**Kick-off: travelling portal gantry for a hanging robot arm**

Shops that weld and grind long steel frames want one six-axis arm to reach a whole frame from above. We will build them a travelling portal gantry: it runs on two floor tracks and carries the arm along, across, up and down. Plan for 20 a year.

**The arm (given)**
- It weighs 308 kg and hangs from four M16 screws on a 260 mm square, with two 12 mm H7 pins 260 mm apart on the centre line.
- It pushes sideways with up to 1,100 N, in either horizontal direction.

**Motion**
- Travel: at least 4.3 m along, 1.8 m across and 0.55 m vertically.
- Speed: 0.4 m/s horizontally and 0.2 m/s vertically.
- The arm's mounting face must come down to 2.0 m above the floor or lower.
- The arm must stay up when power fails, and while the lift motor is changed.

**Site**
- Floor space is 3.9 x 6.7 m, with 4.3 m of headroom.
- Frames roll in between the tracks, which needs a clear lane 1.7 m wide.
- The floor is up to 15 mm out of level.
- No piece may be longer than 3.6 m, or it won't pass the hall's doors.
- Supply is 380 V three-phase. The axis motors may total 4.5 kW.
- The machine should weigh 1,500 kg without the arm.
- Grinding dust settles everywhere, so horizontal guideways must be covered from above. People will step on the tracks: allow 1.5 kN.

**Our shop**
We are steel fabricators. This volume won't pay for dies, moulds or casting patterns, and our fitters align each machine by hand on site.

---

## What the hanging arm asks of each axis

The arm weighs 308 × 9.81 = 3.0 kN. I allow 89 kg for the vertical ram, 145 kg for the cross carriage and 689 kg for the portal. The moving masses are then:

- lift: 308 + 89 = 397 kg, or 3.9 kN
- across: 397 + 145 = 542 kg, or 5.3 kN
- along: 542 + 689 = 1,231 kg

The worst places are the ram at its lowest, where the side force has its longest lever, and the carriage at one end of the beam, where one track takes most of the load.

## Choosing a portal that leaves the lane open

| Choice | Alternative | Why it loses | Taken |
|---|---|---|---|
| Beam | One beam, ram on its face | With the ram 240 mm off the beam's axis, 3.9 kN × 0.24 m = 0.94 kN m of twist | Two beams 480 mm apart, ram between them |
| Column | One 160 x 120 x 4 post a side | Half of 1,100 N bends a 2.32 m post by FL³/3EI = 2.1 mm, and both beams overhang it | Two legs with rungs and diagonals |
| Floor guide cover | Bellows over rails on top of the bed | They would fit, but cloth can't carry a 1.5 kN step | Folded metal covers, rails on the bed's sides |
| Long drive | Ball screw | With a 34 mm root and 4.3 m free length it is limited to about 400 rpm; a 40 mm lead needs 600 | Rack and pinion |
| Keeping both sides together | One motor and a cross shaft | A low shaft blocks the lane | One motor a side, synchronised by the controller |

The tracks stand 3,000 mm apart. Each is 6 m long and made of two 3 m sections, so that it passes the doors.

## Beams and columns at 4 mm wall

Each beam is a 120 x 200 x 4 tube. At mid-span it carries 2.66 kN, so M = 2.66 × 3.0 / 4 = 2.0 kN m. With W = 139 cm³ that is 14 MPa, and the sag is about 0.5 mm. A push along the tracks, with the arm's face at its lowest, adds 1,100 × 1,192 / 480 = 2.7 kN to one beam and doubles both figures.

The legs are 160 x 120 x 4. They stand 660 mm apart at the floor carriage and lean in to 480 mm, directly under the beams.

Stiffness is the price of the mass target. Even four ideal legs, clamped at both ends, give 12EI/h³ × 4 = 6.6 kN/mm, and with only the 542 kg carriage load that is 17.6 Hz. The real joints are softer: I estimate a first mode near 5.6 Hz, still to be measured. Walls of 8 mm on legs and beams would add about 270 kg. I keep 4 mm until the arm's maker has answered on this.

## Running under covers that people step on

Size 30 rails lie on the sides of the bed, behind the covers' lips. The floor carriage passes over the covers, and eight milled hangers reach under the lips to sixteen guide blocks.

The covers rest on 30 x 30 x 1.5 tubes at 250 mm pitch. A step on a tube's end, 68 mm outside the bed, gives 1,500 × 68 / 1,548 mm³ = 66 MPa.

Forty-eight M20 feet level the tracks. Their threads allow 9 mm either way.

## Guiding the ram between the beams

The ram is a 300 x 150 x 5 tube on two size 25 rails. Four blocks hold it, 240 mm apart across and 285 mm apart in height. With the arm's face at its lowest, 1,740 mm, the side force loads the lower pair with 1,100 × 1,195 / 285 = 4.6 kN. The tube bends by about 0.1 mm.

The blocks sit on a guide plate that is milled on its own, then shimmed plumb, screwed and dowelled into the carriage.

## Four drives with one layout

All four drive pinions have 30 teeth, module 2, and move 200 mm a turn, so their pitch radius is 31.8 mm.

| Axis | Motor and reducer | Speed | Rated force | What it moves |
|---|---|---|---|---|
| Along | 2 × 1 kW, 20:1 | 0.5 m/s | 1,880 N a side | 805 kg on the loaded side: 2.3 m/s² before rotor inertia |
| Across | 1 kW, 20:1 | 0.5 m/s | 1,880 N | 542 kg: 3.5 m/s² before rotor inertia |
| Lift | 1.5 kW, 40:1 | 0.25 m/s | 5,630 N | 3.9 kN static |

At 3.5 m/s² the arm pushes back with 1,080 N, within its 1,100 N. The motors' peak torque would exceed that, so the controller must limit the acceleration.

The lift needs 3.9 kN × 31.8 mm = 124 N m and has 179 N m. Its reducer takes 390 N m at peak, so the motor's torque limit must be set below its own peak.

The lift has two 8 N m spring-applied brakes, one in the motor and one on the reducer's input shaft. Each alone holds 8 × 40 / 0.0318 = 10 kN, which is over 2.5 times the load. Both falling in on the move could put up to 2 × 8 × 40 = 640 N m on the 390 N m reducer, less the rotor's share, so that stop has to be worked out. The second brake holds while the motor is off. Before the reducer comes off, the ram is lowered onto two buffers.

Each drive plate has slotted holes, 1 mm shims and a jack screw, so the fitter can set the mesh.

## Making it without dies or patterns

| Pieces | Material | Process | What it asks of the shape |
|---|---|---|---|
| Bed, column, beam and ram tubes | S235 | Sawn, welded | Straight or single-mitre cuts; vents in closed tubes |
| Flanges, walls, gussets, lugs | S235 | Laser-cut, welded | Flat outlines, sniped gusset corners |
| Rail and rack pads | S235 flat bar | Sawn, welded, then milled | A 12 mm seat with a 2 mm shoulder |
| Column feet and heads, beam seats, ram flange | S235 | Laser-cut; lands milled after welding | Two narrow lands, not a whole face |
| Carriage sides, hangers, drive plates | S235 | Milled | Open pockets, few set-ups |
| Track covers | Aluminium 5052-H32 | Laser-cut, folded | Two bends, 1 m lengths |
| Guards, cable trays | Steel DC01 | Laser-cut, folded | Constant section |
| Shims | Steel DC01 | Laser-cut | Kept in 0.1 mm steps |

Bought parts include rails and blocks, racks and pinions, motors, reducers, the second brake, cable chains, bellows, buffers, switches and greasing units.

## Cables and grease

A floor chain beside the left track feeds the portal. Ducts take the cables up the column and along the beam, and a second chain reaches the cross carriage. Two upright chains loop over to the top of the ram, and the arm plugs in at a socket beside its mount.

Felt wheels grease the racks. One pump feeds the eight blocks of carriage and ram; the floor blocks have nipples in the carriage sides.

## Assembly and service

1. Plug a rubber strip into one flange of each bed joint. Stand the bed sections on their feet, level them, shim and dowel the joints, then anchor.
2. Fit rails, blocks, racks, hangers and covers.
3. Fit the floor carriages and their drives, then the columns.
4. Set the beams parallel, dowel them, and shim in the ties between them.
5. Lower the cross carriage in, complete with ram and drives.
6. Fit bellows, trays, chains and cables, and hang the arm.

Motors come off their reducers with four screws and a clamp screw.

## Check against the brief

The ram's clamp asked for below isn't in the model that follows yet; it, the hoists for the cross carriage, the buyer's answer on the mass and the other open points below hold up its release.

- **Travel:** met; 4.88, 2.10 and 0.65 m for 4.3, 1.8 and 0.55 m.
- **Speed:** met; 0.5 and 0.25 m/s for 0.4 and 0.2 m/s.
- **Mounting face:** met; down to 1.74 m, below 2.0 m.
- **Arm interface:** met; four M16 on a 260 mm square, two 12 mm H7 pins 260 mm apart.
- **Side force 1,100 N:** with the force at the mounting face, the sections worked above are lightly stressed: 29 MPa in the beams, where S235 yields at 235. The arm's longer lever below that face has to be worked out from its maker's data; it and the sway are to be tested.
- **Holding the arm:** met for motor change and for power loss at rest, 10 kN against 3.9 kN; open for power loss on the move, until the reducer's load is known; missed for a break in the drive. Both brakes act through one reducer and one pinion, so a break there isn't covered. It would drop the arm, so the cross carriage must get a spring-applied clamp that grips the ram itself, is tripped by the ram's own overspeed and can stop the falling 397 kg. Its size and place have to be worked out, and it adds mass.
- **Floor space:** met; 3.51 x 6.05 m of 3.9 x 6.7 m, over foot plates and cable tray.
- **Headroom:** met in use; 3.88 m of 4.3 m to the top of the tallest chain with the ram up. Lowering the cross carriage in is tight: its top reaches 4.29 m as the mount clears the beams' rails, so no hook fits above it. It must hang by its deck eyes from two low hoists beside the ram; whether they fit in the 0.5 m left above the eyes has to be worked out.
- **Lane:** met; 1.97 m for 1.7 m, between the cable tray's feet and the right drive guard.
- **Floor 15 mm out of level:** met; 9 mm either way, 18 mm in all.
- **Longest piece:** met; the 3.2 m beam is the longest rigid one, under 3.6 m.
- **Motor power:** met; 3 × 1 + 1.5 = 4.5 kW at 380 V.
- **Mass 1,500 kg:** missed. The estimate is 794 (tracks) + 689 + 145 + 89 = 1,717 kg, 14.5% over. Thinner walls would soften the portal further, so I ask the buyer: is 1,717 kg, plus the ram's clamp, acceptable?
- **Covered guideways:** met; covers, bellows and deck lie over the floor and beam rails. The 2 mm slot at each bed joint and the four 14 mm grease-tube holes in the deck would let dust down onto them, so a rubber strip fills each slot and a grommet closes the hole round each tube. The ram's rails rely on block seals. The beam's rack is open, teeth upward, and needs a cover or a scraper before release.
- **Step of 1.5 kN:** the bearers hold it, at 66 MPa against a yield of 235. The 2.5 mm cover isn't shown to: as a simple strip 430 mm wide between two bearers it sees 1,500 × 250 / (4 × 448 mm³) = 209 MPa, and 5052-H32 yields at about 193. It needs thicker sheet or closer bearers, and is still to be tested.

The main weakness is stiffness. Arm makers commonly ask for 20 Hz from a fixed base, and this portal is far below it. Moves must be jerk-limited, with time to settle before exact work. The arm's maker must say whether 5.6 Hz will do; if not, the legs and their joints must be stiffened. The grease pump is also tight: with the end stop's buffers squeezed by half, I estimate 3 mm to the left column's top rung, so it must be hung lower.

design.py (build123d, millimetres) builds the pieces and their assembly, and ends with product, the parts list, where each made piece names the folder of its shop programs. Its other words: bodies: what moves as one, the first standing still; joins: how the copies of a body hold; joints: a tree, each at 0 in the pose drawn; couples: gears, screws, belts and cables; cables: drawn only; order: each copy with the way it comes from, and how far; show: about six seconds of the product at work; stands: false if it is held, hung or bolted down; mounted: what a wall, door or bench holds; slings: cloth or cord fast to two bodies; carries: the load of its use; yearly: how many are made in a year; spec: the ratings, loads, sizes and flows of such a product; drives: what moves each axis; tools: tool points with their payload; tolerances: datums, sizes and fits that matter, by piece. Part 1 of 4:

FILE: design.py
"""Travelling portal gantry (seventh axis) for a hanging six-axis arm.

Two covered floor tracks (Y) carry a portal of two braced columns and a twin beam. A cross carriage (X) on the beam guides a ram (Z).
The right track, saddle and column are the left ones turned end for end, but for the cable duct and an earth stud.
All four drives share one layout.
"""

import math
from collections import defaultdict, namedtuple

from build123d import *


SIDES = (-1, 1)
UP, DOWN, RIGHT, LEFT, BACK, FRONT = (0, 0, 1), (0, 0, -1), (1, 0, 0), (-1, 0, 0), (0, 1, 0), (0, -1, 0)
FOOTED = (Align.CENTER, Align.CENTER, Align.MIN)
HUNG = (Align.CENTER, Align.CENTER, Align.MAX)


def grid(xs, ys):
    return [(x, y) for x in xs for y in ys]


def corners(x, y):
    return grid((-x, x), (-y, y))


def row(count, pitch):
    """Evenly spaced values about zero."""
    return [(i - (count - 1) / 2) * pitch for i in range(count)]


def ring(d, count, start):
    return [(d / 2 * math.cos(a), d / 2 * math.sin(a)) for a in (math.radians(start + 360 * i / count) for i in range(count))]


# ---------------------------------------------------------------- standard sizes
CLEAR = {5: 5.5, 6: 6.6, 8: 9, 10: 11, 12: 13.5, 20: 22}  # ISO 273 clearance holes
THREAD_PITCH = {5: 0.8, 6: 1, 8: 1.25, 10: 1.5, 12: 1.75, 16: 2, 20: 2.5}
CAP_HEAD = {6: (10, 5), 8: (13, 6), 10: (16, 8), 12: (18, 10)}  # ISO 4762: head, key
BUTTON_HEAD = {5: (9.5, 2.75, 3), 6: (10.5, 3.3, 4)}  # ISO 7380: head, height, key
CAP_SCREW_L = 25  # all cap screws go in with medium thread lock, at the torque of class 8.8
DRILL_POINT = 0.3  # of the diameter
DOWEL, DOWEL_L = 10, 24  # ISO 2338 m6 in reamed holes, set with retaining compound
SHIM_T, SHIM = 1, (32, 24, 11)  # length, width, slot: each screw into a welded wall has a shim, picked to bring the piece square
FACED_T, FACING, LAND = 13, 2, 30  # a bolted plate of a weldment bears on a land along two edges, milled after welding
RELIEF, RELIEF_LAND = 3, LAND - 2  # its mate is relieved between the lands
ACCESS_HOLE = 12  # lets a button screw and its key through a tube's outer wall
VENT = 6  # vent of a tube that is welded shut
WASHER_T, NUT_T, LOCK_NUT_T, JACK_NUT_T = 1.6, 18, 6, 4

# Profile rail guides of ISO 12090-1: size 30 with slim blocks, size 25 with flanged ones
Guide = namedtuple("Guide", "w h pitch count screw bore bore_depth block_w body_w block_l height flange bolt tapped across along pad_w")
GUIDE_30 = Guide(28, 26, 80, 35, 8, 14, 12, 60, 58, 98, 42, 36, 8, 12, 40, 40, 32)
GUIDE_25 = Guide(23, 22, 60, 18, 6, 11, 9, 70, 47, 84, 36, 16, 8, 16, 57, 45, 30)
BED_GUIDE, LONG_GUIDE = GUIDE_30._replace(count=37), GUIDE_30._replace(count=39)  # a long rail bridges the bed's joint
PAD_T, SHOULDER_W, SHOULDER_H, PAD_INSET = 12, 4, 2, 15  # pads are milled after welding
BLOCK_CAP, NIPPLE_L, NIPPLE_DROP = 13, 10, 7  # end caps of a block, and the grease fitting on one of them

# Helical rack, module 2, 24 x 24: a pinion of 30 teeth travels 200 a turn
MODULE, PRESSURE_ANGLE, BACKLASH = 2, 20, 0.1
PINION_TEETH, FELT_TEETH, TRAVEL_PER_TURN = 30, 18, 200
TOOTH_PITCH = TRAVEL_PER_TURN / PINION_TEETH
HELIX = math.acos(math.pi * MODULE / TOOTH_PITCH)
PINION_R, FELT_R = (teeth * TOOTH_PITCH / math.tau for teeth in (PINION_TEETH, FELT_TEETH))
RACK_L, HALF_RACK_L, SHORT_RACK_L, RACK_W, RACK_BACK = 1000, 500, 250, 24, 22
RACK_HOLE_PITCH, RACK_HOLE_Y, RACK_GRIP = 125, 12, 17
RACK_PIN, RACK_PIN_L = 8, 35  # pins take the drive's force, and the pad's shoulder takes the teeth's parting force
RACK_PAD_W, RACK_PAD_L, RACK_SHOULDER = 22, 2970, RACK_BACK - RACK_HOLE_Y

# ---------------------------------------------------------------- drive unit: x along the rack, y toward it, z toward its wall
DRIVE_STANDOFF = 100  # from the wall under the rack pad to the face that carries the drive plate on its shims
DRIVE_PLATE = (170, 136, 12)
DRIVE_SCREWS, DRIVE_SLOT = corners(71, 50), 15  # slots set the mesh
DRIVE_WINDOW, MESH_DROP = 118, 5  # the drive goes in this far out of mesh
JACK_BLOCK, JACK_GAP, JACK_Y, JACK_SCREW_L = (30, 22, 12), 8, 11, 30
PILOT_D, PILOT_LEAD_IN, REDUCER_HOLES = 110, 0.5, ring(130, 4, 45)  # output face of a size 115 reducer
REDUCER_W, REDUCER_L, REDUCER_CUBE, NECK_D, NECK_L = 115, 150, 110, 80, 45
MOTOR_BACK, MOTOR_RISE = REDUCER_L - REDUCER_CUBE / 2, 115
SHAFT_D, PINION_W, HUB_D, HUB_L, SHRINK = 32, 26, 55, 26, 0.05  # the pinion is shrunk onto its keyed shaft
RACK_MIDDLE = SHIM_T + DRIVE_STANDOFF - PAD_T - RACK_W / 2
SHAFT_END = DRIVE_PLATE[2] + RACK_MIDDLE + PINION_W / 2
Key = namedtuple("Key", "w h l sunk")
KEY, SMALL_KEY, MOTOR_KEY_Z = Key(10, 8, 45, 5), Key(6, 6, 20, 3.5), -26  # DIN 6885 A; the lift's fast shafts are keyed too
MOTOR_W, MOTOR_FLANGE_T, MOTOR_PILOT, MOTOR_HOLES = 100, 12, 95, ring(115, 4, 45)  # 100 frame servo motor
MOTOR_SHAFT, MOTOR_SHAFT_L, ROTOR_D = 19, 40, 60
MOTOR_L, LIFT_MOTOR_L, ENCODER_L = 180, 185, 35
PLUG_REACH, PLUG_DROPS = 80, (69, 24)  # power and encoder plugs, below the motor's top
CLAMP_SCREW = (15.5, 5, -21)  # seat of the screw in the reducer's clamp hub
FELT_AT, FELT_BORE, FELT_TAIL = (-72, PINION_R - FELT_R), 12, 22
BRAKE_W, BRAKE_L, BRAKE_FLANGE_T, BRAKE_PILOT, BRAKE_HOLES = 84, 60, 10, 50, ring(100, 4, 45)  # the lift's second brake
BRAKE_HUB, BRAKE_DISC, BRAKE_MIDDLE, BRAKE_PLUG = (32, 26), (64, 8), 16, (56, 0, 45)

# ---------------------------------------------------------------- track: x toward the middle of the portal, y from the bed's joint
GAUGE, SECTION_L = 3000, 3000
BED_TUBE, BED_X, BED_Z = (40, 200, 3), 120, 85  # width and wall
BED_SIDE, BED_TOP = BED_X + BED_TUBE[0] / 2, BED_Z + BED_TUBE[1]
FLOOR_RAIL_Z = 251  # the rails lie on the bed's sides, behind the covers' lips and close to the saddle's sides
FLANGE_T, FLANGE_HALF, FLANGE_Z, PLATE_Z = 12, 146, 80, 70
JOINT_GAP, JOINT_SHIM = 2, (82, 40, 14)  # shims at the four screws set the hole pitch across the joint
JOINT_SCREW_X, JOINT_SCREW_ZS = 78, (105, 265)
JOINT_DOWELS = grid((-JOINT_SCREW_X, JOINT_SCREW_X), (sum(JOINT_SCREW_ZS) / 2,))
JOINT_PAD, JOINT_PAD_Y, JOINT_PAD_Z = (80, 90, 5), 60, 145
JOINT_STRIP_H, JOINT_PLUG, JOINT_PLUG_XS = 18, (6, 10), row(2, 280)  # keeps dust off the rails where the covers meet over the joint
CROSS_TUBE, CROSS_Z = (50, 150, 2), 170
FOOT_YS = [SECTION_L / 2 + y for y in row(6, 525)]
FOOT_X, FOOT_PLATE, ANCHOR_HOLES = 181, (150, 150, 6), [(50, -50), (50, 50)]
STUD_D, STUD_L, STUD_THREAD, STUD_CHAMFER = 20, 108, 72, 2
LUG_W, LUG_T, LUG_NOSE = 64, 10, 26
END_PLATE_T, END_HALF, END_WAIST, END_STEP_Z, END_TOP = 10, 225, 160, 176, 400
END_SCREWS = grid((-110, 110), (100, 182, 264))
BUFFER, BUFFER_X, BUFFER_Z = (50, 50, 10), 180, 368  # diameter, height, stud
SMALL_BUFFER = (40, 30, 8)
COVER_PITCH, COVER_GAP, COVER_HALF, COVER_LIP, COVER_T = 1000, 3, 215, 85, 2.5
BEARER_TUBE, BEARER_L, BEARER_PITCH = (30, 30, 1.5), 416, 250  # on these the covers bear a step of 1.5 kN
BEARER_TOP = BED_TOP + BEARER_TUBE[1]
COVER_TOP = BEARER_TOP + COVER_T
COVER_SCREW_XS, RIVET_NUT = row(2, 140), (9, 15)
COVER_SCREWS = grid(COVER_SCREW_XS, row(2, 2 * BEARER_PITCH))
FLOOR_PITCH_Z, FLOOR_RACKS = 195, [RACK_L] * 5 + [SHORT_RACK_L]
FLOOR_RACK_END = sum(FLOOR_RACKS) / 2
FLAG_TUBE, FLAG_L, FLAG_GAP = (20, 30, 2), 250, 35  # a flag follows each end of the rack on its pad
FLAG_AT = FLOOR_RACK_END + FLAG_GAP + FLAG_L / 2
SHORT_FLAG_L = 100
TRACK_EARTH_Z, SADDLE_EARTH, DECK_EARTH = 112, (190, 0), (50, -296)  # earth studs
SENSOR_D, SENSOR_PITCH, SENSOR_L, SENSOR_GAP, OVERRUN = 12, 1, 100, 2.5, 3  # the switches trip this far past the range

# ---------------------------------------------------------------- saddle: x as for the track, y from its middle
PORTAL_Y = 560
Y_TRAVEL = 2 * (SECTION_L - PORTAL_Y)
SADDLE_HALF, SADDLE_L, SADDLE_TOP, SADDLE_T = 240, 952, 365, 5
SKIRT_Z, SKIRT_RISE, SKIRT_LOBE, SKIRT_SEAM = 185, 35, 280, 4
SKIRT_T, POCKET_DEPTH, POCKET_R = 20, 14, 6  # the sides are milled plates, hollowed on the inside between the legs
SIDE_POCKET, DRIVE_SIDE_POCKET = (14, 196, 234, 332), (-186, 196, 250, 332)
TOP_SCREWS = corners(SADDLE_HALF - SKIRT_T / 2, 30) + corners(SADDLE_HALF - SKIRT_T / 2, 175)
FLOOR_BLOCK_PAIR = row(2, 104)  # two blocks under each end of a base plate
HANGER_L, HANGER_LEG, HANGER_FOOT, HANGER_SCREWS, HANGER_SCREW_Z = 180, 14, 37, row(4, 46), 199
TONGUE, GROOVE, COUNTERBORE = (3, 12), (4, 14), (15, 8)  # a saddle's side stands with its groove on the hanger's tongue
GREASE_YS = (106, 130)  # nipples for the two blocks of a corner, from their middle
STRIKER = (60, 60, 12)
FLOOR_DRIVE_Y, DRIVE_LOBE_Z = 90, 70
FLOOR_SENSOR_YS = [s * (FLAG_AT - FLAG_L / 2 - OVERRUN - Y_TRAVEL / 2) for s in SIDES]
GUARD_Y, GUARD_DEPTH, GUARD_HALF, GUARD_Z, GUARD_TOP, GUARD_T = 78, 168, 108, 70, 490, 1.5
GUARD_TAB, GUARD_TAB_Z, GUARD_SCREWS = 28, (240, 345), grid((-125, 125), (262, 320))
GUARD_SLOT, GUARD_SLOTS = (70, 16), grid((95,), (280, 360, 440))
GUARD_WINDOW = (70, 92)  # cable entry
LUBRICATOR, LUBRICATOR_EARS, CARTRIDGE = (64, 64, 80), row(2, 84), (60, 190)
FLOOR_LUBRICATOR = (180, -255)
IO_BOX, IO_EARS, IO_PORTS, IO_PORT_Z, EAR_T = (170, 30, 18), row(2, 186), row(8, 21), 32, 4
FLOOR_IO_BOX = (90, 98)

# ---------------------------------------------------------------- column
BEAM_Z, BEAM_Y = 2720, 240
LEG_TUBE, LEG_Y = (160, 120, 4), 330
SKIRT_TOP = SADDLE_TOP - SADDLE_T
LEG_Z, LEG_TOP = SKIRT_TOP + FACED_T, BEAM_Z - 2 * FACED_T
LEAN = math.degrees(math.atan2(LEG_Y - BEAM_Y, LEG_TOP - LEG_Z))
BASE_PLATE, BASE_WINDOW = (490, 256), (130, 90)
BASE_SCREW_X, BASE_SCREW_YS, BASE_DOWEL_Y = SADDLE_HALF - SKIRT_T / 2, row(5, 52), 26
HEAD_PLATE, HEAD_WINDOW, HEAD_MIDDLE_WINDOW = (200, 700), (120, 80), (110, 260)
SEAT_START, SEAT_XS = 105, row(2, HEAD_PLATE[0] - LAND)  # each beam tube has a seat of its own on the head plate
SEAT_SCREWS, SEAT_DOWELS = grid(SEAT_XS, (BEAM_Y - 88, BEAM_Y + 88)), grid(SEAT_XS, (122,))
SEAT_CLAMP_HOLES = [(-45, 130), (45, 325)]  # for milling
RUNG_TUBE, RUNG_ZS = (60.3, 2), [430 + 732 * i for i in range(4)]
BRACE_TUBE, BRACE_INSET = (48.3, 2.6), 88
GUSSET_T, GUSSET_LAND = 8, 8
FOOT_GUSSET, HEAD_GUSSET, BEAM_GUSSET = (66, 240), (46, 140), (46, 100)
DUCT_TUBE, DUCT_Z = (40, 80, 1.5), (720, 2565)
CLEAT, CLEAT_WINDOW, CLEAT_GAP = (40, 94, 10), (26, 78), 2  # holds the cables at each end of a duct

# ---------------------------------------------------------------- beam: x from the middle of the portal, y from its middle plane
BEAM_TUBE, BEAM_L, CAP_T = (120, 200, 4), 3200, 5
BEAM_TOP, BEAM_INSIDE, BEAM_OUTSIDE = BEAM_Z + BEAM_TUBE[1], BEAM_Y - BEAM_TUBE[0] / 2, BEAM_Y + BEAM_TUBE[0] / 2
TIE_TUBE, TIE_X, TIE_Z = (60, 140, 3), 1535, 2808  # the two tubes are milled apart, and the ties are screwed in between them
TIE_PLATE, TIE_FLANGE_T, TIE_PAD_T, TIE_SCREWS = (116, 160), 8, 12, corners(45, 58)
STOP_POST, STOP_POST_Y = (50, 124, 20), 114
STOP_POST_X = TIE_X - STOP_POST[2] / 2  # leaves 30 from switch to buffer: the drive stops in 17, after 5 of delay
STOP_FOOT = (48, 70, 12)  # leads the post's load into the tie's side walls
BEAM_PITCH_Z, BEAM_RACK_START, BEAM_RACKS, BEAM_FLAG_Z = 2824, -1055, [HALF_RACK_L, RACK_L, RACK_L], 2890
BELLOWS_HALF, BELLOWS_Z, FOLD, FOLDS, FABRIC_T = 83, 2903, 38, 40, 0.5  # a fold works between 2.8 and 57 of its 76 of cloth
BELLOWS_SCREWS, BELLOWS_SCREW_DROP, BELLOWS_FLAP = row(2, 70), 40, 24
CONDUIT_TUBE, CONDUIT_L, CONDUIT_Z = (40, 40, 1.5), 2600, 2731

# ---------------------------------------------------------------- cross carriage and ram: x and y from the ram's axis
RAM_X, X_TRAVEL, Z_RANGE = 960, 2100, (-460, 190)
DECK, DECK_SKIRT = (800, 660, 10), (70, 4)
BLOCK_PAD = (76, 68, 5)  # under the deck, milled after welding
DECK_Z = BEAM_TOP + PAD_T + GUIDE_30.height + BLOCK_PAD[2]
DECK_TOP = DECK_Z + DECK[2]
RAM_TUBE, RAM_Z, RAM_TOP, RAM_CAP_T = (300, 150, 5), 2390, 3466, 8
RAM_RAIL_X, RAM_RAIL_Z, RAM_BLOCK_ZS = 120, 2933, (2650, 2935)
RAM_PITCH_Y, RAM_RACK_Z = -40, RAM_TOP - RACK_L
HOUSING_Z, HOUSING_TOP, HOUSING_T, FRONT_WALL_T = 2580, 3130, 8, 6
HOUSING_LEFT, HOUSING_RIGHT = -RAM_TUBE[0] / 2 - DRIVE_STANDOFF, 218
GUIDE_PLATE_T, GUIDE_PLATE_GAP = 12, 2  # milled on its own, and screwed to four lugs between the walls
GUIDE_SEAT = -RAM_TUBE[1] / 2 - PAD_T - GUIDE_25.height
HOUSING_FRONT, HOUSING_BACK = GUIDE_SEAT + FACING, BEAM_INSIDE - DRIVE_STANDOFF  # inner faces
WALL_LUG, WALL_LUG_ENDS, WALL_LUG_SCREWS, WALL_LUG_DOWEL = (32, 20), (-38, 62), row(2, 52), 50  # from a row of blocks toward the other
BACK_PLATE_Z, HOUSING_BEVEL, WELD_GAP = 2770, 50, 0.1
HOUSING_RIB = (42, 20)  # one behind each row of blocks, as deep as passes between the beams
RIB_GUSSET_H, RIB_GUSSET_XS = 54, row(2, 110)  # under the lower rib
HOUSING_GUSSET, REAR_GUSSET = (115, 135), (160, 135)
CROSS_BLOCK_XS = (HOUSING_LEFT + 12, HOUSING_RIGHT - 12)  # the blocks lie under the gussets
CROSS_DRIVE_X, LIFT_DRIVE_Z = 305, 2945
CROSS_DRIVE_Z, LIFT_DRIVE_Y = BEAM_PITCH_Z + PINION_R, RAM_PITCH_Y + PINION_R
CROSS_SENSOR_X, CROSS_SENSOR_Y = 290, -BEAM_INSIDE + FLAG_TUBE[1] / 2
BEAM_FLAG_X = X_TRAVEL / 2 + CROSS_SENSOR_X + OVERRUN + SHORT_FLAG_L / 2
LIFT_SENSOR_Y, LIFT_SENSOR_Z = 48, 2735
LIFT_BUFFER_GAP = 15  # leaves 12 from switch to buffer: the drive stops in 6, after 3 of delay
RAM_FLAG_ZS = [LIFT_SENSOR_Z - end - s * (OVERRUN + SHORT_FLAG_L / 2) for s, end in zip(SIDES, Z_RANGE)]
STOP_BLOCK, CATCH, CATCH_Z = (90, 40, 30), (90, 44, 20), 3440
STOP_BUFFER_XS = ([0], row(2, 44))  # one buffer ends the rise, two carry the lowered ram and its arm
STOP_REACH = LIFT_BUFFER_GAP + SMALL_BUFFER[1] + STOP_BLOCK[2] / 2
STOP_ZS = (RAM_Z + Z_RANGE[1] + STOP_REACH, CATCH_Z + Z_RANGE[0] - STOP_REACH)
RAM_FLANGE, RAM_WINDOW = (350, 236), (276, 128)
MOUNT_SCREW_Y = (RAM_FLANGE[1] - LAND) / 2
MOUNT_SCREWS, MOUNT_DOWELS = (grid(xs, (-MOUNT_SCREW_Y, MOUNT_SCREW_Y)) for xs in ((-155, -45, 45, 155), (0,)))
MOUNT_Z, MOUNT_PLATE, MOUNT_NECK, MOUNT_RIB_FOOT, MOUNT_RIB_TOP = 2200, (300, 300, 24), (168, 4), 62, 50
MOUNT_SQUARE, MOUNT_SCREW, MOUNT_PIN = 260, 16, 12  # the foot of a six-axis arm: four M16 on a square of 260, and two pins 12 H7
MOUNT_HOLES, MOUNT_PINS = corners(MOUNT_SQUARE / 2, MOUNT_SQUARE / 2), grid(row(2, MOUNT_SQUARE), (0,))
MOUNT_BORE, REAMER_WAY = 140, 26  # the reamer and the punch reach the dowels through the arm's plate
MOUNT_H = RAM_Z - 2 * FACED_T - MOUNT_Z - MOUNT_PLATE[2]
SOCKET, SOCKET_X, SOCKET_SCREWS, SOCKET_PORTS = (56, 128, 56), -125, row(2, 112), row(4, 22)  # beside the neck, its mouth outward
SOCKET_GLAND, SOCKET_WINDOW = (18, 16), (24, 92)
CROSS_LUBRICATOR, CROSS_IO_BOX = (-150, 170), (-270, -312)
EYES, EYE_SHANK = [(116, -308), (-144, 252)], 17  # the centre of mass of carriage and ram lies midway between them
DISTRIBUTOR, DISTRIBUTOR_EARS, DISTRIBUTOR_PORTS = (80, 24, 20), row(2, 96), row(4, 18)
DISTRIBUTOR_PORT_ZS = (26, 36, 36, 26)  # main line in, two metering valves, main line out
DECK_DISTRIBUTORS, RIB_DISTRIBUTORS = [(325, -314), (-335, 130)], grid((-50, 80), (-161,))
PUMP_D, PUMP_H, PUMP_OUT, PUMP_TOP, PUMP_EARS = 110, 170, 68, 2610, row(2, 60)
PUMP_Y, PUMP_EAR_Z = -10, 2630
TUBE_HOLE, TUBE_RUN = 10, 22  # a grease tube turns this far from the block's fitting
DECK_CABLE_HOLES, CABLE_HOLE, GROMMET_BORE = [(-290, -120), (245, -120)], 24, 18

# ---------------------------------------------------------------- cable chains: radius, width, fixed leg, moving leg, half the screw spacing
Chain = namedtuple("Chain", "r w fixed moving screw")
CHAIN_H, CHAIN_WALL, CHAIN_LINK, CHAIN_TAB, CHAIN_SCREW = 50, 1.5, 56, 42, 25
TRAY_HALF, TRAY_H, TRAY_T, TRAY_SCREW, TRAY_END, TRAY_GAP = 70, 86, 1, 55, 25, 2
FLOOR_TRAY_X, FLOOR_TRAY_Y, FLOOR_TRAY_Z, FLOOR_TRAY_L, FLOOR_TRAYS = -1005, -30, 45, 1000, 3
STAND_W, STAND_T, STAND_HALF, STAND_KNEE, STAND_TOE = 44, 5, 70, 88, 122
FLOOR_LOOP_Y, FLOOR_ARM_Y, FLOOR_ARM, ARM_SCREW_XS = 210, -135, (50, 20), (170, 210)
FLOOR_CHAIN = Chain(170, 100, FLOOR_TRAY_Y + FLOOR_TRAYS * FLOOR_TRAY_L - TRAY_END - CHAIN_SCREW - FLOOR_LOOP_Y,
                    PORTAL_Y + FLOOR_ARM_Y - CHAIN_SCREW - FLOOR_LOOP_Y, TRAY_SCREW)
BEAM_TRAY_Y, BEAM_TRAY_Z, BEAM_TRAY_L = -395, 2790, 1250
SHELF_W, SHELF_T, SHELF_DROP, SHELF_XS = 80, 5, 34, row(3, BEAM_TRAY_L - 2 * TRAY_END)
BEAM_LOOP_X, CROSS_ARM_X, CROSS_ARM_W, CROSS_ARM_Y, CROSS_ARM_FOOT, BRACKET_T = 1272, 215, 60, -315, 48, 5
CROSS_ARM_SCREWS = [(CROSS_ARM_X + x, CROSS_ARM_Y + 32) for x in row(2, 32)]
BEAM_CHAIN = Chain(160, 90, BEAM_LOOP_X - TRAY_END - CHAIN_SCREW, BEAM_LOOP_X - RAM_X - CROSS_ARM_X - CHAIN_SCREW, TRAY_SCREW)
TROUGH_X, TROUGH_Y, TROUGH_HALF, TROUGH_DEPTH, TROUGH_TOP, TROUGH_T = -45, -295, 56, 50, 3520, 5
TROUGH_CLEAT_Y, TROUGH_CLEAT_Z = TROUGH_Y - TROUGH_T - CLEAT[0] / 2, 3050
TROUGH_WINDOW, FRONT_LOOP_Z, FRONT_CHAIN = (50, 90), 3640, Chain(120, 90, 270, 116, 28)
RAM_POST = (90, 56, 8)
SIDE_LOOP_Z, SIDE_CHAIN = 3470, Chain(120, 60, 290, 120, 18)
SIDE_POST_X, SIDE_POST_W, SIDE_POST_FOOT, SIDE_POST_SCREW_X = RAM_TUBE[0] / 2 + 2 * SIDE_CHAIN.r + CHAIN_H, 80, 368, 384
RAM_GLAND_HOLE, RAM_CABLE_Z = 16, 3250
RAM_BOX, RAM_BOX_EARS, RAM_BOX_Y, RAM_BOX_Z, RAM_BOX_PORTS = (96, 36, 62), row(2, 112), 52, 3402, row(2, 40)
CONNECTOR_BOX, CONNECTOR_BOX_Y, LANE = (150, 160, 130), 3100, 12  # cables lie in lanes of this pitch

FLOOR_RUN_Z = FLOOR_TRAY_Z + CHAIN_H / 2
BEAM_RUN_Z = BEAM_TRAY_Z + CHAIN_H / 2
CROSS_ARM_TOP = BEAM_TRAY_Z + 2 * BEAM_CHAIN.r
FRONT_LOOP_Y = TROUGH_Y + CHAIN_H / 2 + FRONT_CHAIN.r
SIDE_LOOP_X = RAM_TUBE[0] / 2 + CHAIN_H / 2 + SIDE_CHAIN.r
BELLOWS_TOP = DECK_TOP + 10
TIE_TOP = TIE_Z + TIE_TUBE[1] / 2
STOP_POST_Z = TIE_TOP + STOP_FOOT[2]
DECK_MIDDLE = DECK_Z + DECK[2] / 2
CROSS_BLOCKS = grid(CROSS_BLOCK_XS, (-BEAM_Y, BEAM_Y))
RAM_BLOCKS = grid((-RAM_RAIL_X, RAM_RAIL_X), RAM_BLOCK_ZS)
CROSS_TUBE_HOLES = [(x + math.copysign(GUIDE_30.block_l / 2 + NIPPLE_L + TUBE_RUN, x), y) for x, y in CROSS_BLOCKS]
RAM_TUBE_HOLES = [(x, z - math.copysign(GUIDE_25.block_l / 2 + NIPPLE_L + TUBE_RUN, z - sum(RAM_BLOCK_ZS) / 2)) for x, z in RAM_BLOCKS]


# ================================================================ sketches and features that many pieces share
def frame(origin=(0, 0, 0), x=RIGHT, z=UP):
    return Plane(origin=origin, x_dir=x, z_dir=z).location


def facing(origin, z):
    """A place whose z points the given way."""
    return Plane(origin=origin, z_dir=z).location


def shifted(points, x, y):
    return [(a + x, b + y) for a, b in points]


def outline(points, radius=0):
    with BuildSketch() as shape:
        with BuildLine():
            Polyline(*points, close=True)
        make_face()
        if radius:
            fillet(shape.vertices(), radius)
    face = shape.sketch.face()
    return Sketch([face if face.normal_at().Z > 0 else -face])


def span(x0, x1, y0, y1, radius=0):
    return outline([(x0, y0), (x1, y0), (x1, y1), (x0, y1)], radius)


def oblong(w, h, radius=0):
    return span(-w / 2, w / 2, -h / 2, h / 2, radius)


def symmetric(half):
    """The points of an outline from its right half."""
    return [*half, *((-x, y) for x, y in reversed(half))]


def box_tube(w, h, wall):
    with BuildSketch() as section:
        RectangleRounded(w, h, 2 * wall)
        RectangleRounded(w - 2 * wall, h - 2 * wall, wall, mode=Mode.SUBTRACT)
    return section.sketch


def round_tube(d, wall):
    with BuildSketch() as section:
        Circle(d / 2)
        Circle(d / 2 - wall, mode=Mode.SUBTRACT)
    return section.sketch


def folded(middle_line, t):
    """Section of a sheet that is folded along its middle line, with an inside radius of one thickness."""
    with BuildSketch() as section:
        with BuildLine():
            FilletPolyline(*middle_line, radius=1.5 * t)
        trace(line_width=t)
    face = section.sketch.face()
    return Sketch([face if face.normal_at().Z > 0 else -face])


def holes(d, places):
    with Locations(*places):
        Hole(d / 2)


def blind(d, depth, places):
    """Holes that go down from their places."""
    with Locations(*places):
        Cylinder(d / 2, depth, align=HUNG, mode=Mode.SUBTRACT)


def boss(d, height, places):
    with Locations(*places):
        Cylinder(d / 2, height, align=FOOTED)


def window(sketch, places=((0, 0),)):
    for place in places:
        at = place if isinstance(place, Location) else Pos(*place)
        extrude(at * sketch, amount=50, both=True, mode=Mode.SUBTRACT)


def mitres(length, start, end):
    """Saws a tube along z at -length / 2 and +length / 2; the cuts rise with y by the two angles."""
    split(bisect_by=Plane(Pos(0, 0, -length / 2) * Rot(start, 0, 0)), keep=Keep.TOP)
    split(bisect_by=Plane(Pos(0, 0, length / 2) * Rot(end, 0, 0)), keep=Keep.BOTTOM)


def drive_seat(at):
    """Window and tapped holes for a drive plate."""
    half, reach = DRIVE_WINDOW / 2, math.ceil(FELT_R + MODULE + 2)
    x, low, high = FELT_AT[0] - reach, FELT_AT[1] - reach - MESH_DROP, FELT_AT[1] + reach
    window(outline([(-half, -half), (half, -half), (half, half), (-half, half), (-half, high), (x, high), (x, low), (-half, low)], 6), [at])
    holes(8, [at * Pos(*p) for p in DRIVE_SCREWS])


def block_bolts(guide, along_x=True):
    return corners(guide.along / 2, guide.across / 2) if along_x else corners(guide.across / 2, guide.along / 2)


def gusset(reach, height, lean=0):
    """A rib with a sniped corner; its upright edge leans back by lean degrees."""
    back, land = -math.tan(math.radians(lean)), GUSSET_LAND
    with BuildPart() as rib:
        extrude(outline([(land, 0), (reach, 0), (reach, land), (back * height + land, height), (back * height, height), (back * land, land)]), amount=GUSSET_T)
    return rib.part


def plain_plate(w, h, t, radius=0):
    with BuildPart() as plate:
        extrude(oblong(w, h, radius), amount=t)
    return plate.part


def slotted_shim(size, t):
    """It is pushed in along -x, round a screw at the origin."""
    length, w, slot = size
    with BuildPart() as shim:
        extrude(span(-slot, length - slot, -w / 2, w / 2, 2), amount=t)
        with BuildSketch():
            SlotCenterPoint((-slot, 0), (0, 0), slot)
        extrude(amount=t, mode=Mode.SUBTRACT)
    return shim.part


def make_shim():
    return slotted_shim(SHIM, SHIM_T)


# ================================================================ track
def plain_tube(size, length):
    with BuildPart() as tube:
        extrude(box_tube(*size), amount=length / 2, both=True)
    return tube.part


def vented_tube(size, length):
    """Along z. Its -y wall is the underside."""
    _, h, wall = size
    with BuildPart() as tube:
        extrude(box_tube(*size), amount=length / 2, both=True)
        blind(VENT, 2 * wall, [facing((0, -h / 2, 0), FRONT)])
    return tube.part


BED_TUBE_L = SECTION_L - 2 * FLANGE_T - JOINT_GAP / 2


def make_bed_tube():
    return plain_tube(BED_TUBE, BED_TUBE_L)


CROSS_TUBE_L = 2 * BED_X - BED_TUBE[0]


def make_cross_tube():
    return vented_tube(CROSS_TUBE, CROSS_TUBE_L)


# A flange's wings carry the end of a cover
FLANGE_OUTLINE = symmetric([(FLANGE_HALF, FLANGE_Z), (FLANGE_HALF, BED_TOP + 5), (BEARER_L / 2, BEARER_TOP - 12), (BEARER_L / 2, BEARER_TOP)])


def make_end_flange():
    with BuildPart() as flange:
        extrude(outline(FLANGE_OUTLINE, 4), amount=FLANGE_T)
        window(span(-90, 90, FLANGE_Z + 25, BED_TOP, 15))
        holes(10, END_SCREWS)
    return flange.part


def make_joint_flange():
    """Two of these meet face to face: the clearance holes of each lie on the tapped holes of the other."""
    with BuildPart() as flange:
        extrude(outline(FLANGE_OUTLINE, 4), amount=FLANGE_T)
        window(span(-58, 58, FLANGE_Z + 25, BED_TOP, 15))
        window(span(-13, 13, BED_Z + 10, BED_TOP - 10, 6), grid((-BED_X, BED_X), (0,)))  # these vent the tubes
        holes(CLEAR[12], grid((JOINT_SCREW_X,), JOINT_SCREW_ZS))
        holes(12, grid((-JOINT_SCREW_X,), JOINT_SCREW_ZS))
        holes(DOWEL, JOINT_DOWELS)
        holes(JOINT_PLUG[0], grid(JOINT_PLUG_XS, (BEARER_TOP - JOINT_STRIP_H / 2,)))  # for the rubber strip
    return flange.part


def make_joint_shim():
    return slotted_shim(JOINT_SHIM, JOINT_GAP)


def make_joint_pad():
    return plain_plate(*JOINT_PAD, 4)


def make_foot_lug():
    with BuildPart() as lug:
        extrude(span(BED_SIDE - BED_TUBE[0] - FOOT_X, LUG_NOSE, -LUG_W / 2, LUG_W / 2), amount=LUG_T)
        chamfer(lug.edges().filter_by(Axis.Z).group_by(Axis.X)[-1], 14)
        holes(CLEAR[STUD_D], [(0, 0)])
    return lug.part


def make_foot_plate():
    with BuildPart() as plate:
        extrude(oblong(*FOOT_PLATE[:2], 8), amount=FOOT_PLATE[2])
        holes(CLEAR[12], ANCHOR_HOLES)
    return plate.part


def make_levelling_stud():
    """M20 from the top down."""
    with BuildPart() as stud:
        Cylinder(STUD_D / 2, STUD_L, align=FOOTED)
        chamfer(stud.edges().sort_by(Axis.Z)[-1], STUD_CHAMFER)
    return stud.part


# The drill and tap of a pad's holes run on into the wall of the tube under it; the tubes are drawn without these holes
def rail_pad(guide):
    """The rail lies on the seat and against the shoulder."""
    edge, length = guide.w / 2 + SHOULDER_W, guide.count * guide.pitch - 2 * PAD_INSET
    with BuildPart() as pad:
        extrude(span(-length / 2, length / 2, edge - guide.pad_w, edge), amount=PAD_T)
        extrude(span(-length / 2, length / 2, guide.w / 2, edge), amount=PAD_T + SHOULDER_H)
        holes(guide.screw, grid(row(guide.count, guide.pitch), (0,)))
    return pad.part


def make_rail_pad():
    return rail_pad(BED_GUIDE)


def make_beam_rail_pad():
    return rail_pad(GUIDE_30)


def make_ram_rail_pad():
    return rail_pad(GUIDE_25)


def rack_holes(length):
    return row(round(length / RACK_HOLE_PITCH), RACK_HOLE_PITCH)


def rack_pins(start, lengths):
    """The pins of a run of racks: one between the first two screws at each end of each."""
    ends = [start + sum(lengths[:i]) for i in range(len(lengths) + 1)]
    return sorted({x for a, b in zip(ends, ends[1:]) for x in (a + RACK_HOLE_PITCH, b - RACK_HOLE_PITCH)})


def rack_pad(length, pins):
    """The racks lie on the seat with their backs against the shoulder, and run against its x."""
    edge = RACK_SHOULDER + SHOULDER_W
    with BuildPart() as pad:
        extrude(span(-length / 2, length / 2, edge - RACK_PAD_W, edge), amount=PAD_T)
        extrude(span(-length / 2, length / 2, RACK_SHOULDER, edge), amount=PAD_T + SHOULDER_H)
        holes(6, grid(rack_holes(length), (0,)))
        holes(RACK_PIN, [(-x, 0) for x in pins])
    return pad.part


def make_rack_pad():
    """It has the pin holes of both sections of a bed."""
    return rack_pad(RACK_PAD_L, {x % SECTION_L - SECTION_L / 2 for x in rack_pins(-FLOOR_RACK_END, FLOOR_RACKS)})


def make_beam_rack_pad():
    return rack_pad(sum(BEAM_RACKS), rack_pins(-sum(BEAM_RACKS) / 2, BEAM_RACKS))


def make_ram_rack_pad():
    return rack_pad(RACK_L, rack_pins(-RACK_L / 2, [RACK_L]))


def make_cover_bearer():
    """Its +y wall takes two rivet nuts."""
    _, h, wall = BEARER_TUBE
    with BuildPart() as bearer:
        extrude(box_tube(*BEARER_TUBE), amount=BEARER_L / 2, both=True)
        blind(RIVET_NUT[0], 2 * wall, [facing((0, h / 2, z), BACK) for z in COVER_SCREW_XS])
    return bearer.part


def make_track_cover():
    x = COVER_HALF - COVER_T / 2
    with BuildPart() as cover:
        extrude(Plane.XZ * folded(symmetric([(x, -COVER_LIP), (x, -COVER_T / 2)]), COVER_T), amount=(COVER_PITCH - COVER_GAP) / 2, both=True)
        holes(CLEAR[6] + 1.4, COVER_SCREWS)
    return cover.part


def make_end_plate():
    with BuildPart() as plate:
        extrude(outline(symmetric([(END_WAIST, PLATE_Z), (END_WAIST, END_STEP_Z), (END_HALF, END_STEP_Z), (END_HALF, END_TOP)]), 5), amount=END_PLATE_T)
        holes(CLEAR[10], END_SCREWS)
        holes(BUFFER[2], grid((-BUFFER_X, BUFFER_X), (BUFFER_Z,)))
    return plate.part


FLAG_HOLES = [(i + 0.5) * RACK_HOLE_PITCH - FLAG_GAP - FLAG_L / 2 for i in range(2)]


def make_limit_flag():
    """Lies on its -y wall; the screws go in through access holes in the other."""
    _, h, wall = FLAG_TUBE
    with BuildPart() as flag:
        extrude(box_tube(*FLAG_TUBE), amount=FLAG_L / 2, both=True)
        blind(CLEAR[6], 2 * wall, [facing((0, -h / 2, z), FRONT) for z in FLAG_HOLES])
        blind(ACCESS_HOLE, 2 * wall, [facing((0, h / 2, z), BACK) for z in FLAG_HOLES])
    return flag.part


def make_short_flag():
    return plain_tube(FLAG_TUBE, SHORT_FLAG_L)


# ================================================================ saddle
HANGER_X, SKIRT_X = BED_SIDE + PAD_T + GUIDE_30.height, SADDLE_HALF - SKIRT_T
HANGER_H, HANGER_REACH = FLOOR_RAIL_Z + GUIDE_30.block_w / 2 - SKIRT_Z, SKIRT_X - HANGER_X
HANGER_TO_BLOCKS = [p for y in FLOOR_BLOCK_PAIR for p in shifted(block_bolts(GUIDE_30), y, FLOOR_RAIL_Z - SKIRT_Z)]
EDGE_THREADS, EDGE_DOWEL_DEPTH = {6: 14, 10: 20}, 15  # depths in the top edge of a saddle's side


def make_hanger():
    """Lies with x = 0 on two guide blocks inside the cover's lip, and reaches out under it to the saddle's side."""
    tip, root = HANGER_REACH + TONGUE[0], HANGER_FOOT - TONGUE[1]
    with BuildPart() as hanger:
        section = outline([(0, 0), (HANGER_REACH, 0), (HANGER_REACH, root), (tip, root), (tip, HANGER_FOOT), (HANGER_LEG, HANGER_FOOT),
                           (HANGER_LEG, HANGER_H), (0, HANGER_H)])
        extrude(Plane.XZ * section, amount=HANGER_L / 2, both=True)
        with Locations(*[facing((HANGER_LEG, y, z), RIGHT) for y, z in HANGER_TO_BLOCKS]):
            CounterBoreHole(CLEAR[8] / 2, COUNTERBORE[0] / 2, COUNTERBORE[1])
        holes(10, [facing((0, y, HANGER_SCREW_Z - SKIRT_Z), RIGHT) for y in HANGER_SCREWS])
    return hanger.part


def make_saddle_top():
    """Lies between the column's two base plates."""
    with BuildPart() as plate:
        extrude(oblong(2 * SADDLE_HALF, 2 * LEG_Y - BASE_PLATE[1] - SKIRT_SEAM, 4), amount=SADDLE_T)
        holes(CLEAR[6] + 1.4, TOP_SCREWS)
        holes(6, grid(ARM_SCREW_XS, (FLOOR_ARM_Y,)))
        holes(5, shifted(grid((0,), IO_EARS), *FLOOR_IO_BOX))
    return plate.part


SKIRT_END, LEDGE_Z = SADDLE_L / 2, SKIRT_Z + HANGER_FOOT
SKIRT_EDGE = [(SKIRT_SEAM / 2, SKIRT_TOP), (SKIRT_SEAM / 2, SKIRT_Z + SKIRT_RISE), (SKIRT_END - SKIRT_LOBE - SKIRT_RISE, SKIRT_Z + SKIRT_RISE),
              (SKIRT_END - SKIRT_LOBE, SKIRT_Z), (SKIRT_END, SKIRT_Z), (SKIRT_END, SKIRT_TOP)]
SKIRT_GROOVE = (LEG_Y - HANGER_L / 2 - 2 * POCKET_R, SKIRT_END + 2 * POCKET_R, LEDGE_Z - GROOVE[1], LEDGE_Z)
SKIRT_SCREWS, SKIRT_NIPPLES = (shifted(grid(ys, (0,)), LEG_Y, HANGER_SCREW_Z) for ys in (HANGER_SCREWS, GREASE_YS))
FLOOR_DRIVE_Z = FLOOR_PITCH_Z - PINION_R
SIDE_SWITCHES = [(-y, FLOOR_PITCH_Z + RACK_HOLE_Y) for y in FLOOR_SENSOR_YS]


def at_end(box, end):
    """A pocket's limits, mirrored in x for the end -1."""
    return (*sorted(end * x for x in box[:2]), *box[2:])


def side_pocket(box, depth):
    extrude(Pos(0, 0, SKIRT_T) * span(*box, POCKET_R), amount=-depth, mode=Mode.SUBTRACT)


def side_corner(end):
    """What a saddle's side has at one end: the groove and holes for a hanger, and the holes in its top edge."""
    def on_edge(xs):
        return [facing((end * x, SKIRT_TOP, SKIRT_T / 2), BACK) for x in xs]

    side_pocket(at_end(SKIRT_GROOVE, end), GROOVE[0])
    holes(CLEAR[10], [(end * x, y) for x, y in SKIRT_SCREWS])
    holes(6, [(end * x, y) for x, y in SKIRT_NIPPLES])
    for d, xs in ((6, {abs(y) for _, y in TOP_SCREWS}), (10, [LEG_Y + y for y in BASE_SCREW_YS])):
        blind(d, EDGE_THREADS[d], on_edge(xs))
        blind(d - THREAD_PITCH[d], EDGE_THREADS[d] + 3 * THREAD_PITCH[d], on_edge(xs))
    pin = on_edge([LEG_Y + BASE_DOWEL_Y])
    blind(DOWEL, EDGE_DOWEL_DEPTH, pin)
    with Locations(*pin), Locations((0, 0, -EDGE_DOWEL_DEPTH)):
        Cone(0, DOWEL / 2, DRILL_POINT * DOWEL, align=HUNG, mode=Mode.SUBTRACT)


def make_saddle_side(end=1):
    """Its outer face is z = 0."""
    with BuildPart() as plate:
        extrude(outline([(end * x, y) for x, y in SKIRT_EDGE]), amount=SKIRT_T)
        side_pocket(at_end(SIDE_POCKET, end), POCKET_DEPTH)
        side_corner(end)
    return plate.part


def make_mirrored_saddle_side():
    return make_saddle_side(-1)


def make_drive_side():
    """Its outer face is z = 0; x runs against the saddle's y."""
    low = DRIVE_LOBE_Z
    lobe = shifted([(-110, SKIRT_Z), (-110, low + 45), (-80, low), (80, low), (90, low + 15), (90, SKIRT_Z)], -FLOOR_DRIVE_Y, 0)
    with BuildPart() as plate:
        extrude(outline([(-SKIRT_END, SKIRT_TOP), (-SKIRT_END, SKIRT_Z), *lobe, (SKIRT_END, SKIRT_Z), (SKIRT_END, SKIRT_TOP)]), amount=SKIRT_T)
        drive_seat(Pos(-FLOOR_DRIVE_Y, FLOOR_DRIVE_Z))
        side_pocket(DRIVE_SIDE_POCKET, POCKET_DEPTH)
        for end in SIDES:
            side_corner(end)
        holes(SENSOR_D, SIDE_SWITCHES)
        holes(5, shifted(GUARD_SCREWS, -GUARD_Y, 0))
    return plate.part


def make_striker():
    return plain_plate(*STRIKER)


def make_drive_guard():
    """Its origin is on the saddle's side, at floor level."""
    t = GUARD_T
    x, y = GUARD_DEPTH - t / 2, GUARD_HALF - t / 2
    with BuildPart() as guard:
        line = [(t / 2, -GUARD_HALF - GUARD_TAB), (t / 2, -y), (x, -y), (x, y), (t / 2, y), (t / 2, GUARD_HALF + GUARD_TAB)]
        extrude(Pos(0, 0, GUARD_Z) * folded(line, t), amount=GUARD_TOP - t - GUARD_Z)
        for z0, z1 in ((0, GUARD_TAB_Z[0]), (GUARD_TAB_Z[1], GUARD_TOP)):
            extrude(Plane.XZ * span(-1, 2 * t, z0, z1), amount=GUARD_HALF + GUARD_TAB + 1, both=True, mode=Mode.SUBTRACT)
        holes(CLEAR[5] + 1, [facing((0, y, z), RIGHT) for y, z in GUARD_SCREWS])
        with BuildSketch(Plane.XZ), Locations(*GUARD_SLOTS):
            SlotOverall(*GUARD_SLOT)
        extrude(amount=GUARD_HALF + 1, both=True, mode=Mode.SUBTRACT)
    return guard.part


def make_guard_lid():
    t, drop = GUARD_T, GUARD_TOP - SADDLE_TOP - 2
    with BuildPart() as lid:
        extrude(Plane.XZ * folded([(t / 2, -drop), (t / 2, -t / 2), (GUARD_DEPTH, -t / 2)], t), amount=GUARD_HALF, both=True)
        window(span(-GUARD_WINDOW[0] / 2, GUARD_WINDOW[0] / 2, -drop - 20, GUARD_WINDOW[1] - drop, 10), [Pos(0, FLOOR_DRIVE_Y - GUARD_Y, 0) * Plane.YZ.location])
    return lid.part


# ================================================================ drive
def make_drive_plate():
    with BuildPart() as plate:
        extrude(oblong(*DRIVE_PLATE[:2], 6), amount=DRIVE_PLATE[2])
        holes(PILOT_D, [(0, 0)])  # H7, for the reducer's pilot
        chamfer(plate.edges().filter_by(GeomType.CIRCLE).filter_by(lambda e: e.radius > 50).sort_by(Axis.Z)[0], PILOT_LEAD_IN)
        holes(CLEAR[8], REDUCER_HOLES)
        holes(10, [FELT_AT])
        with BuildSketch(), Locations(*DRIVE_SCREWS):
            SlotOverall(DRIVE_SLOT, CLEAR[8], rotation=90)
        extrude(amount=DRIVE_PLATE[2], mode=Mode.SUBTRACT)
    return plate.part


def make_jack_block():
    with BuildPart() as block:
        extrude(span(-JACK_BLOCK[0] / 2, JACK_BLOCK[0] / 2, 0, JACK_BLOCK[1]), amount=JACK_BLOCK[2])
        holes(8, [(0, JACK_Y)])
    return block.part


# ================================================================ column
LEG_L = (LEG_TOP - LEG_Z) / math.cos(math.radians(LEAN))


def leg_middle(z):
    return LEG_Y - (z - LEG_Z) * math.tan(math.radians(LEAN))


def leg_face(z, side=-1):
    """y of a leg's inner (-1) or outer (1) face."""
    return leg_middle(z) + side * LEG_TUBE[1] / 2 / math.cos(math.radians(LEAN))


def rung_cut(level):
    """Length and the two mitres."""
    return 2 * leg_face(RUNG_ZS[level]), LEAN, -LEAN


def brace_ends(bay):
    low, high = RUNG_ZS[bay] + BRACE_INSET, RUNG_ZS[bay + 1] - BRACE_INSET
    return Vector(0, -leg_face(low), low), Vector(0, leg_face(high), high)


def brace_cut(bay):
    low, high = brace_ends(bay)
    slope = math.degrees(math.atan2(high.Z - low.Z, high.Y - low.Y))
    return (high - low).length, slope + LEAN, slope - LEAN


def make_column_leg():
    with BuildPart() as leg:
        extrude(box_tube(*LEG_TUBE), amount=LEG_L / 2 + 20, both=True)
        mitres(LEG_L, -LEAN, -LEAN)
    return leg.part


def strut(size, cut):
    with BuildPart() as tube:
        extrude(round_tube(*size), amount=cut[0] / 2 + size[0], both=True)
        mitres(*cut)
        blind(VENT, 3 * size[1], [facing((0, -size[0] / 2, 0), FRONT)])
    return tube.part


def make_rung(level):
    return strut(RUNG_TUBE, rung_cut(level))


def make_brace(bay):
    return strut(BRACE_TUBE, brace_cut(bay))


BASE_SCREWS, BASE_DOWELS = (grid((-BASE_SCREW_X, BASE_SCREW_X), ys) for ys in (BASE_SCREW_YS, (BASE_DOWEL_Y,)))
HEAD_SCREWS, HEAD_DOWELS = ([(x, s * y) for s in SIDES for x, y in points] for points in (SEAT_SCREWS, SEAT_DOWELS))


def make_base_plate():
    """Spans the saddle; its lands are z = 0. One of the two in a column carries the lubricator."""
    w, length = BASE_PLATE
    with BuildPart() as plate:
        extrude(oblong(w, length, 6), amount=FACED_T)
        extrude(oblong(w - 2 * LAND, length), amount=-FACING)
        window(oblong(*BASE_WINDOW, 15))
        holes(CLEAR[10] + 1, BASE_SCREWS)
        holes(DOWEL, BASE_DOWELS)
        holes(6, shifted(grid((0,), LUBRICATOR_EARS), -FLOOR_LUBRICATOR[0], -FLOOR_LUBRICATOR[1] - LEG_Y))
    return plate.part


def make_head_plate():
    w, length = HEAD_PLATE
    with BuildPart() as plate:
        extrude(oblong(w, length, 6), amount=FACED_T)
        extrude(oblong(w - 2 * LAND, length), amount=FACED_T + FACING)
        window(oblong(*HEAD_WINDOW, 15), grid((0,), (-BEAM_Y, BEAM_Y)))
        window(oblong(*HEAD_MIDDLE_WINDOW, 30))
        holes(CLEAR[12], HEAD_SCREWS)
        holes(DOWEL, HEAD_DOWELS)
    return plate.part


def make_side_gusset():
    return gusset(*FOOT_GUSSET)


def make_foot_gusset():
    return gusset(*FOOT_GUSSET, LEAN)


def make_head_gusset():
    return gusset(*HEAD_GUSSET, -LEAN)


DUCT_L = DUCT_Z[1] - DUCT_Z[0]


def make_column_duct():
    return plain_tube(DUCT_TUBE, DUCT_L)


# ================================================================ beam
BEAM_TUBE_L, BEAM_MIDDLE = BEAM_L - 2 * CAP_T, BEAM_Z + BEAM_TUBE[1] / 2


def make_beam_tube():
    return vented_tube(BEAM_TUBE, BEAM_TUBE_L)


TIE_L = 2 * (BEAM_INSIDE - TIE_PAD_T - SHIM_T - TIE_FLANGE_T)


def make_beam_tie():
    return plain_tube(TIE_TUBE, TIE_L)


def tie_plate(t, hole):
    with BuildPart() as plate:
        extrude(oblong(*TIE_PLATE, 6), amount=t)
        window(oblong(TIE_TUBE[0] - 12, TIE_TUBE[1] - 12, 8))
        holes(hole, TIE_SCREWS)
    return plate.part


def make_tie_flange():
    return tie_plate(TIE_FLANGE_T, CLEAR[10] + 1)


def make_tie_pad():
    return tie_plate(TIE_PAD_T, 10)


def make_beam_seat():
    """Its lands are z = 0; y counts from the portal's middle plane."""
    half, end = HEAD_PLATE[0] / 2, HEAD_PLATE[1] / 2
    with BuildPart() as seat:
        extrude(span(-half, half, SEAT_START, end, 6), amount=FACED_T)
        extrude(span(RELIEF_LAND - half, half - RELIEF_LAND, SEAT_START, end), amount=RELIEF, mode=Mode.SUBTRACT)
        window(oblong(*HEAD_WINDOW, 15), [(0, BEAM_Y)])
        holes(12, SEAT_SCREWS)
        holes(DOWEL, SEAT_DOWELS)
        holes(CLEAR[8], SEAT_CLAMP_HOLES)
    return seat.part


def make_beam_gusset():
    return gusset(*BEAM_GUSSET)

def make_beam_cap():
    """Closes a tube and holds the end of its bellows."""
    half, z = BEAM_TUBE[0] / 2, BELLOWS_Z - BEAM_Z
    with BuildPart() as cap:
        extrude(outline(symmetric([(half, 0), (half, z), (BELLOWS_HALF, z), (BELLOWS_HALF, BELLOWS_TOP - BEAM_Z)]), 4), amount=CAP_T)
        holes(CLEAR[5], grid(BELLOWS_SCREWS, (BELLOWS_TOP - BELLOWS_SCREW_DROP - BEAM_Z,)))
    return cap.part


def make_stop_post():
    w, h, t = STOP_POST
    with BuildPart() as post:
        extrude(span(-w / 2, w / 2, 0, h), amount=t)
        chamfer(post.edges().filter_by(Axis.Z).group_by(Axis.Y)[-1], 10)
        holes(SMALL_BUFFER[2], [(0, DECK_MIDDLE - STOP_POST_Z)])
    return post.part


def make_stop_foot():
    return plain_plate(*STOP_FOOT, 3)


def make_beam_conduit():
    return plain_tube(CONDUIT_TUBE, CONDUIT_L)


# ================================================================ cross carriage
GUIDE_FACE = HOUSING_FRONT - GUIDE_PLATE_T
GUIDE_EDGES = (HOUSING_LEFT + HOUSING_T + GUIDE_PLATE_GAP, HOUSING_RIGHT - HOUSING_T - GUIDE_PLATE_GAP)
GUIDE_ENDS = (HOUSING_Z - DECK_Z, -2 * GUIDE_PLATE_GAP)
GUIDE_SEAT_W = GUIDE_25.block_w + 4
GUIDE_SEAT_XS = (2 - RAM_RAIL_X, RAM_RAIL_X)  # the left blocks lie against the edge of their seat
WALL_LUG_XS = (HOUSING_LEFT + HOUSING_T + WALL_LUG[0] / 2, HOUSING_RIGHT - HOUSING_T - WALL_LUG[0] / 2)
GUIDE_SCREWS = [(x, z + dz) for x, z in grid(WALL_LUG_XS, RAM_BLOCK_ZS) for dz in WALL_LUG_SCREWS]
GUIDE_DOWELS = grid(WALL_LUG_XS, [z - s * WALL_LUG_DOWEL for s, z in zip(SIDES, RAM_BLOCK_ZS)])
CROSS_MOTOR_Y = HOUSING_BACK - SHIM_T - DRIVE_PLATE[2] - MOTOR_BACK
FLAP_SCREWS = [(sx * (DECK[0] - BELLOWS_FLAP) / 2, sy * BEAM_Y + y) for sx in SIDES for sy in SIDES for y in BELLOWS_SCREWS]
SIDE_POST_SCREWS = grid((SIDE_POST_SCREW_X,), (-SIDE_CHAIN.screw, SIDE_CHAIN.screw))
DECK_SWITCHES, WALL_SWITCHES = grid((-CROSS_SENSOR_X, CROSS_SENSOR_X), (CROSS_SENSOR_Y,)), [(LIFT_SENSOR_Y, LIFT_SENSOR_Z - DECK_Z)]
CROSS_BLOCK_SCREWS = [p for block in CROSS_BLOCKS for p in shifted(block_bolts(GUIDE_30), *block)]
RAM_BLOCK_SCREWS = [p for block in RAM_BLOCKS for p in shifted(block_bolts(GUIDE_25, along_x=False), *block)]


def ears(spacing, places):
    return [p for place in places for p in shifted(grid(spacing, (0,)), *place)]


def make_carriage_deck():
    g, notch = WELD_GAP, DRIVE_PLATE[1] / 2 + MESH_DROP + 3
    with BuildPart() as deck:
        extrude(oblong(*DECK[:2], 4), amount=DECK[2])
        window(span(HOUSING_LEFT - g, HOUSING_RIGHT + g, GUIDE_FACE - g, HOUSING_BACK + HOUSING_T + g))
        window(span(-DECK[0], 0, LIFT_DRIVE_Y - notch, LIFT_DRIVE_Y + notch))  # for the lift drive
        window(oblong(MOTOR_W + 12, MOTOR_W + 12, 8), [(CROSS_DRIVE_X, CROSS_MOTOR_Y)])
        holes(CLEAR[8], CROSS_BLOCK_SCREWS)
        holes(CABLE_HOLE, DECK_CABLE_HOLES)
        holes(17, [(CROSS_DRIVE_X, HOUSING_BACK - JACK_Y)])  # for the jack screw and its key
        holes(TUBE_HOLE + 4, CROSS_TUBE_HOLES)
        holes(SENSOR_D, DECK_SWITCHES)
        holes(10, EYES)
        holes(6, ears(LUBRICATOR_EARS, [CROSS_LUBRICATOR]) + CROSS_ARM_SCREWS + SIDE_POST_SCREWS)
        holes(5, FLAP_SCREWS + ears(IO_EARS, [CROSS_IO_BOX]) + ears(DISTRIBUTOR_EARS, DECK_DISTRIBUTORS))
    return deck.part


def make_deck_skirt():
    return plain_plate(DECK[0] - 8, *DECK_SKIRT)


def make_block_pad(shoulder=False):
    """Its face z = 0 is welded under the deck."""
    length, w, t = BLOCK_PAD
    with BuildPart() as pad:
        extrude(oblong(length, w), amount=t)
        if shoulder:
            extrude(span(-length / 2, length / 2, GUIDE_30.block_w / 2, w / 2), amount=t + SHOULDER_H)
        holes(CLEAR[8], block_bolts(GUIDE_30))
    return pad.part


def make_datum_pad():
    """The two front blocks lie against shoulders."""
    return make_block_pad(shoulder=True)
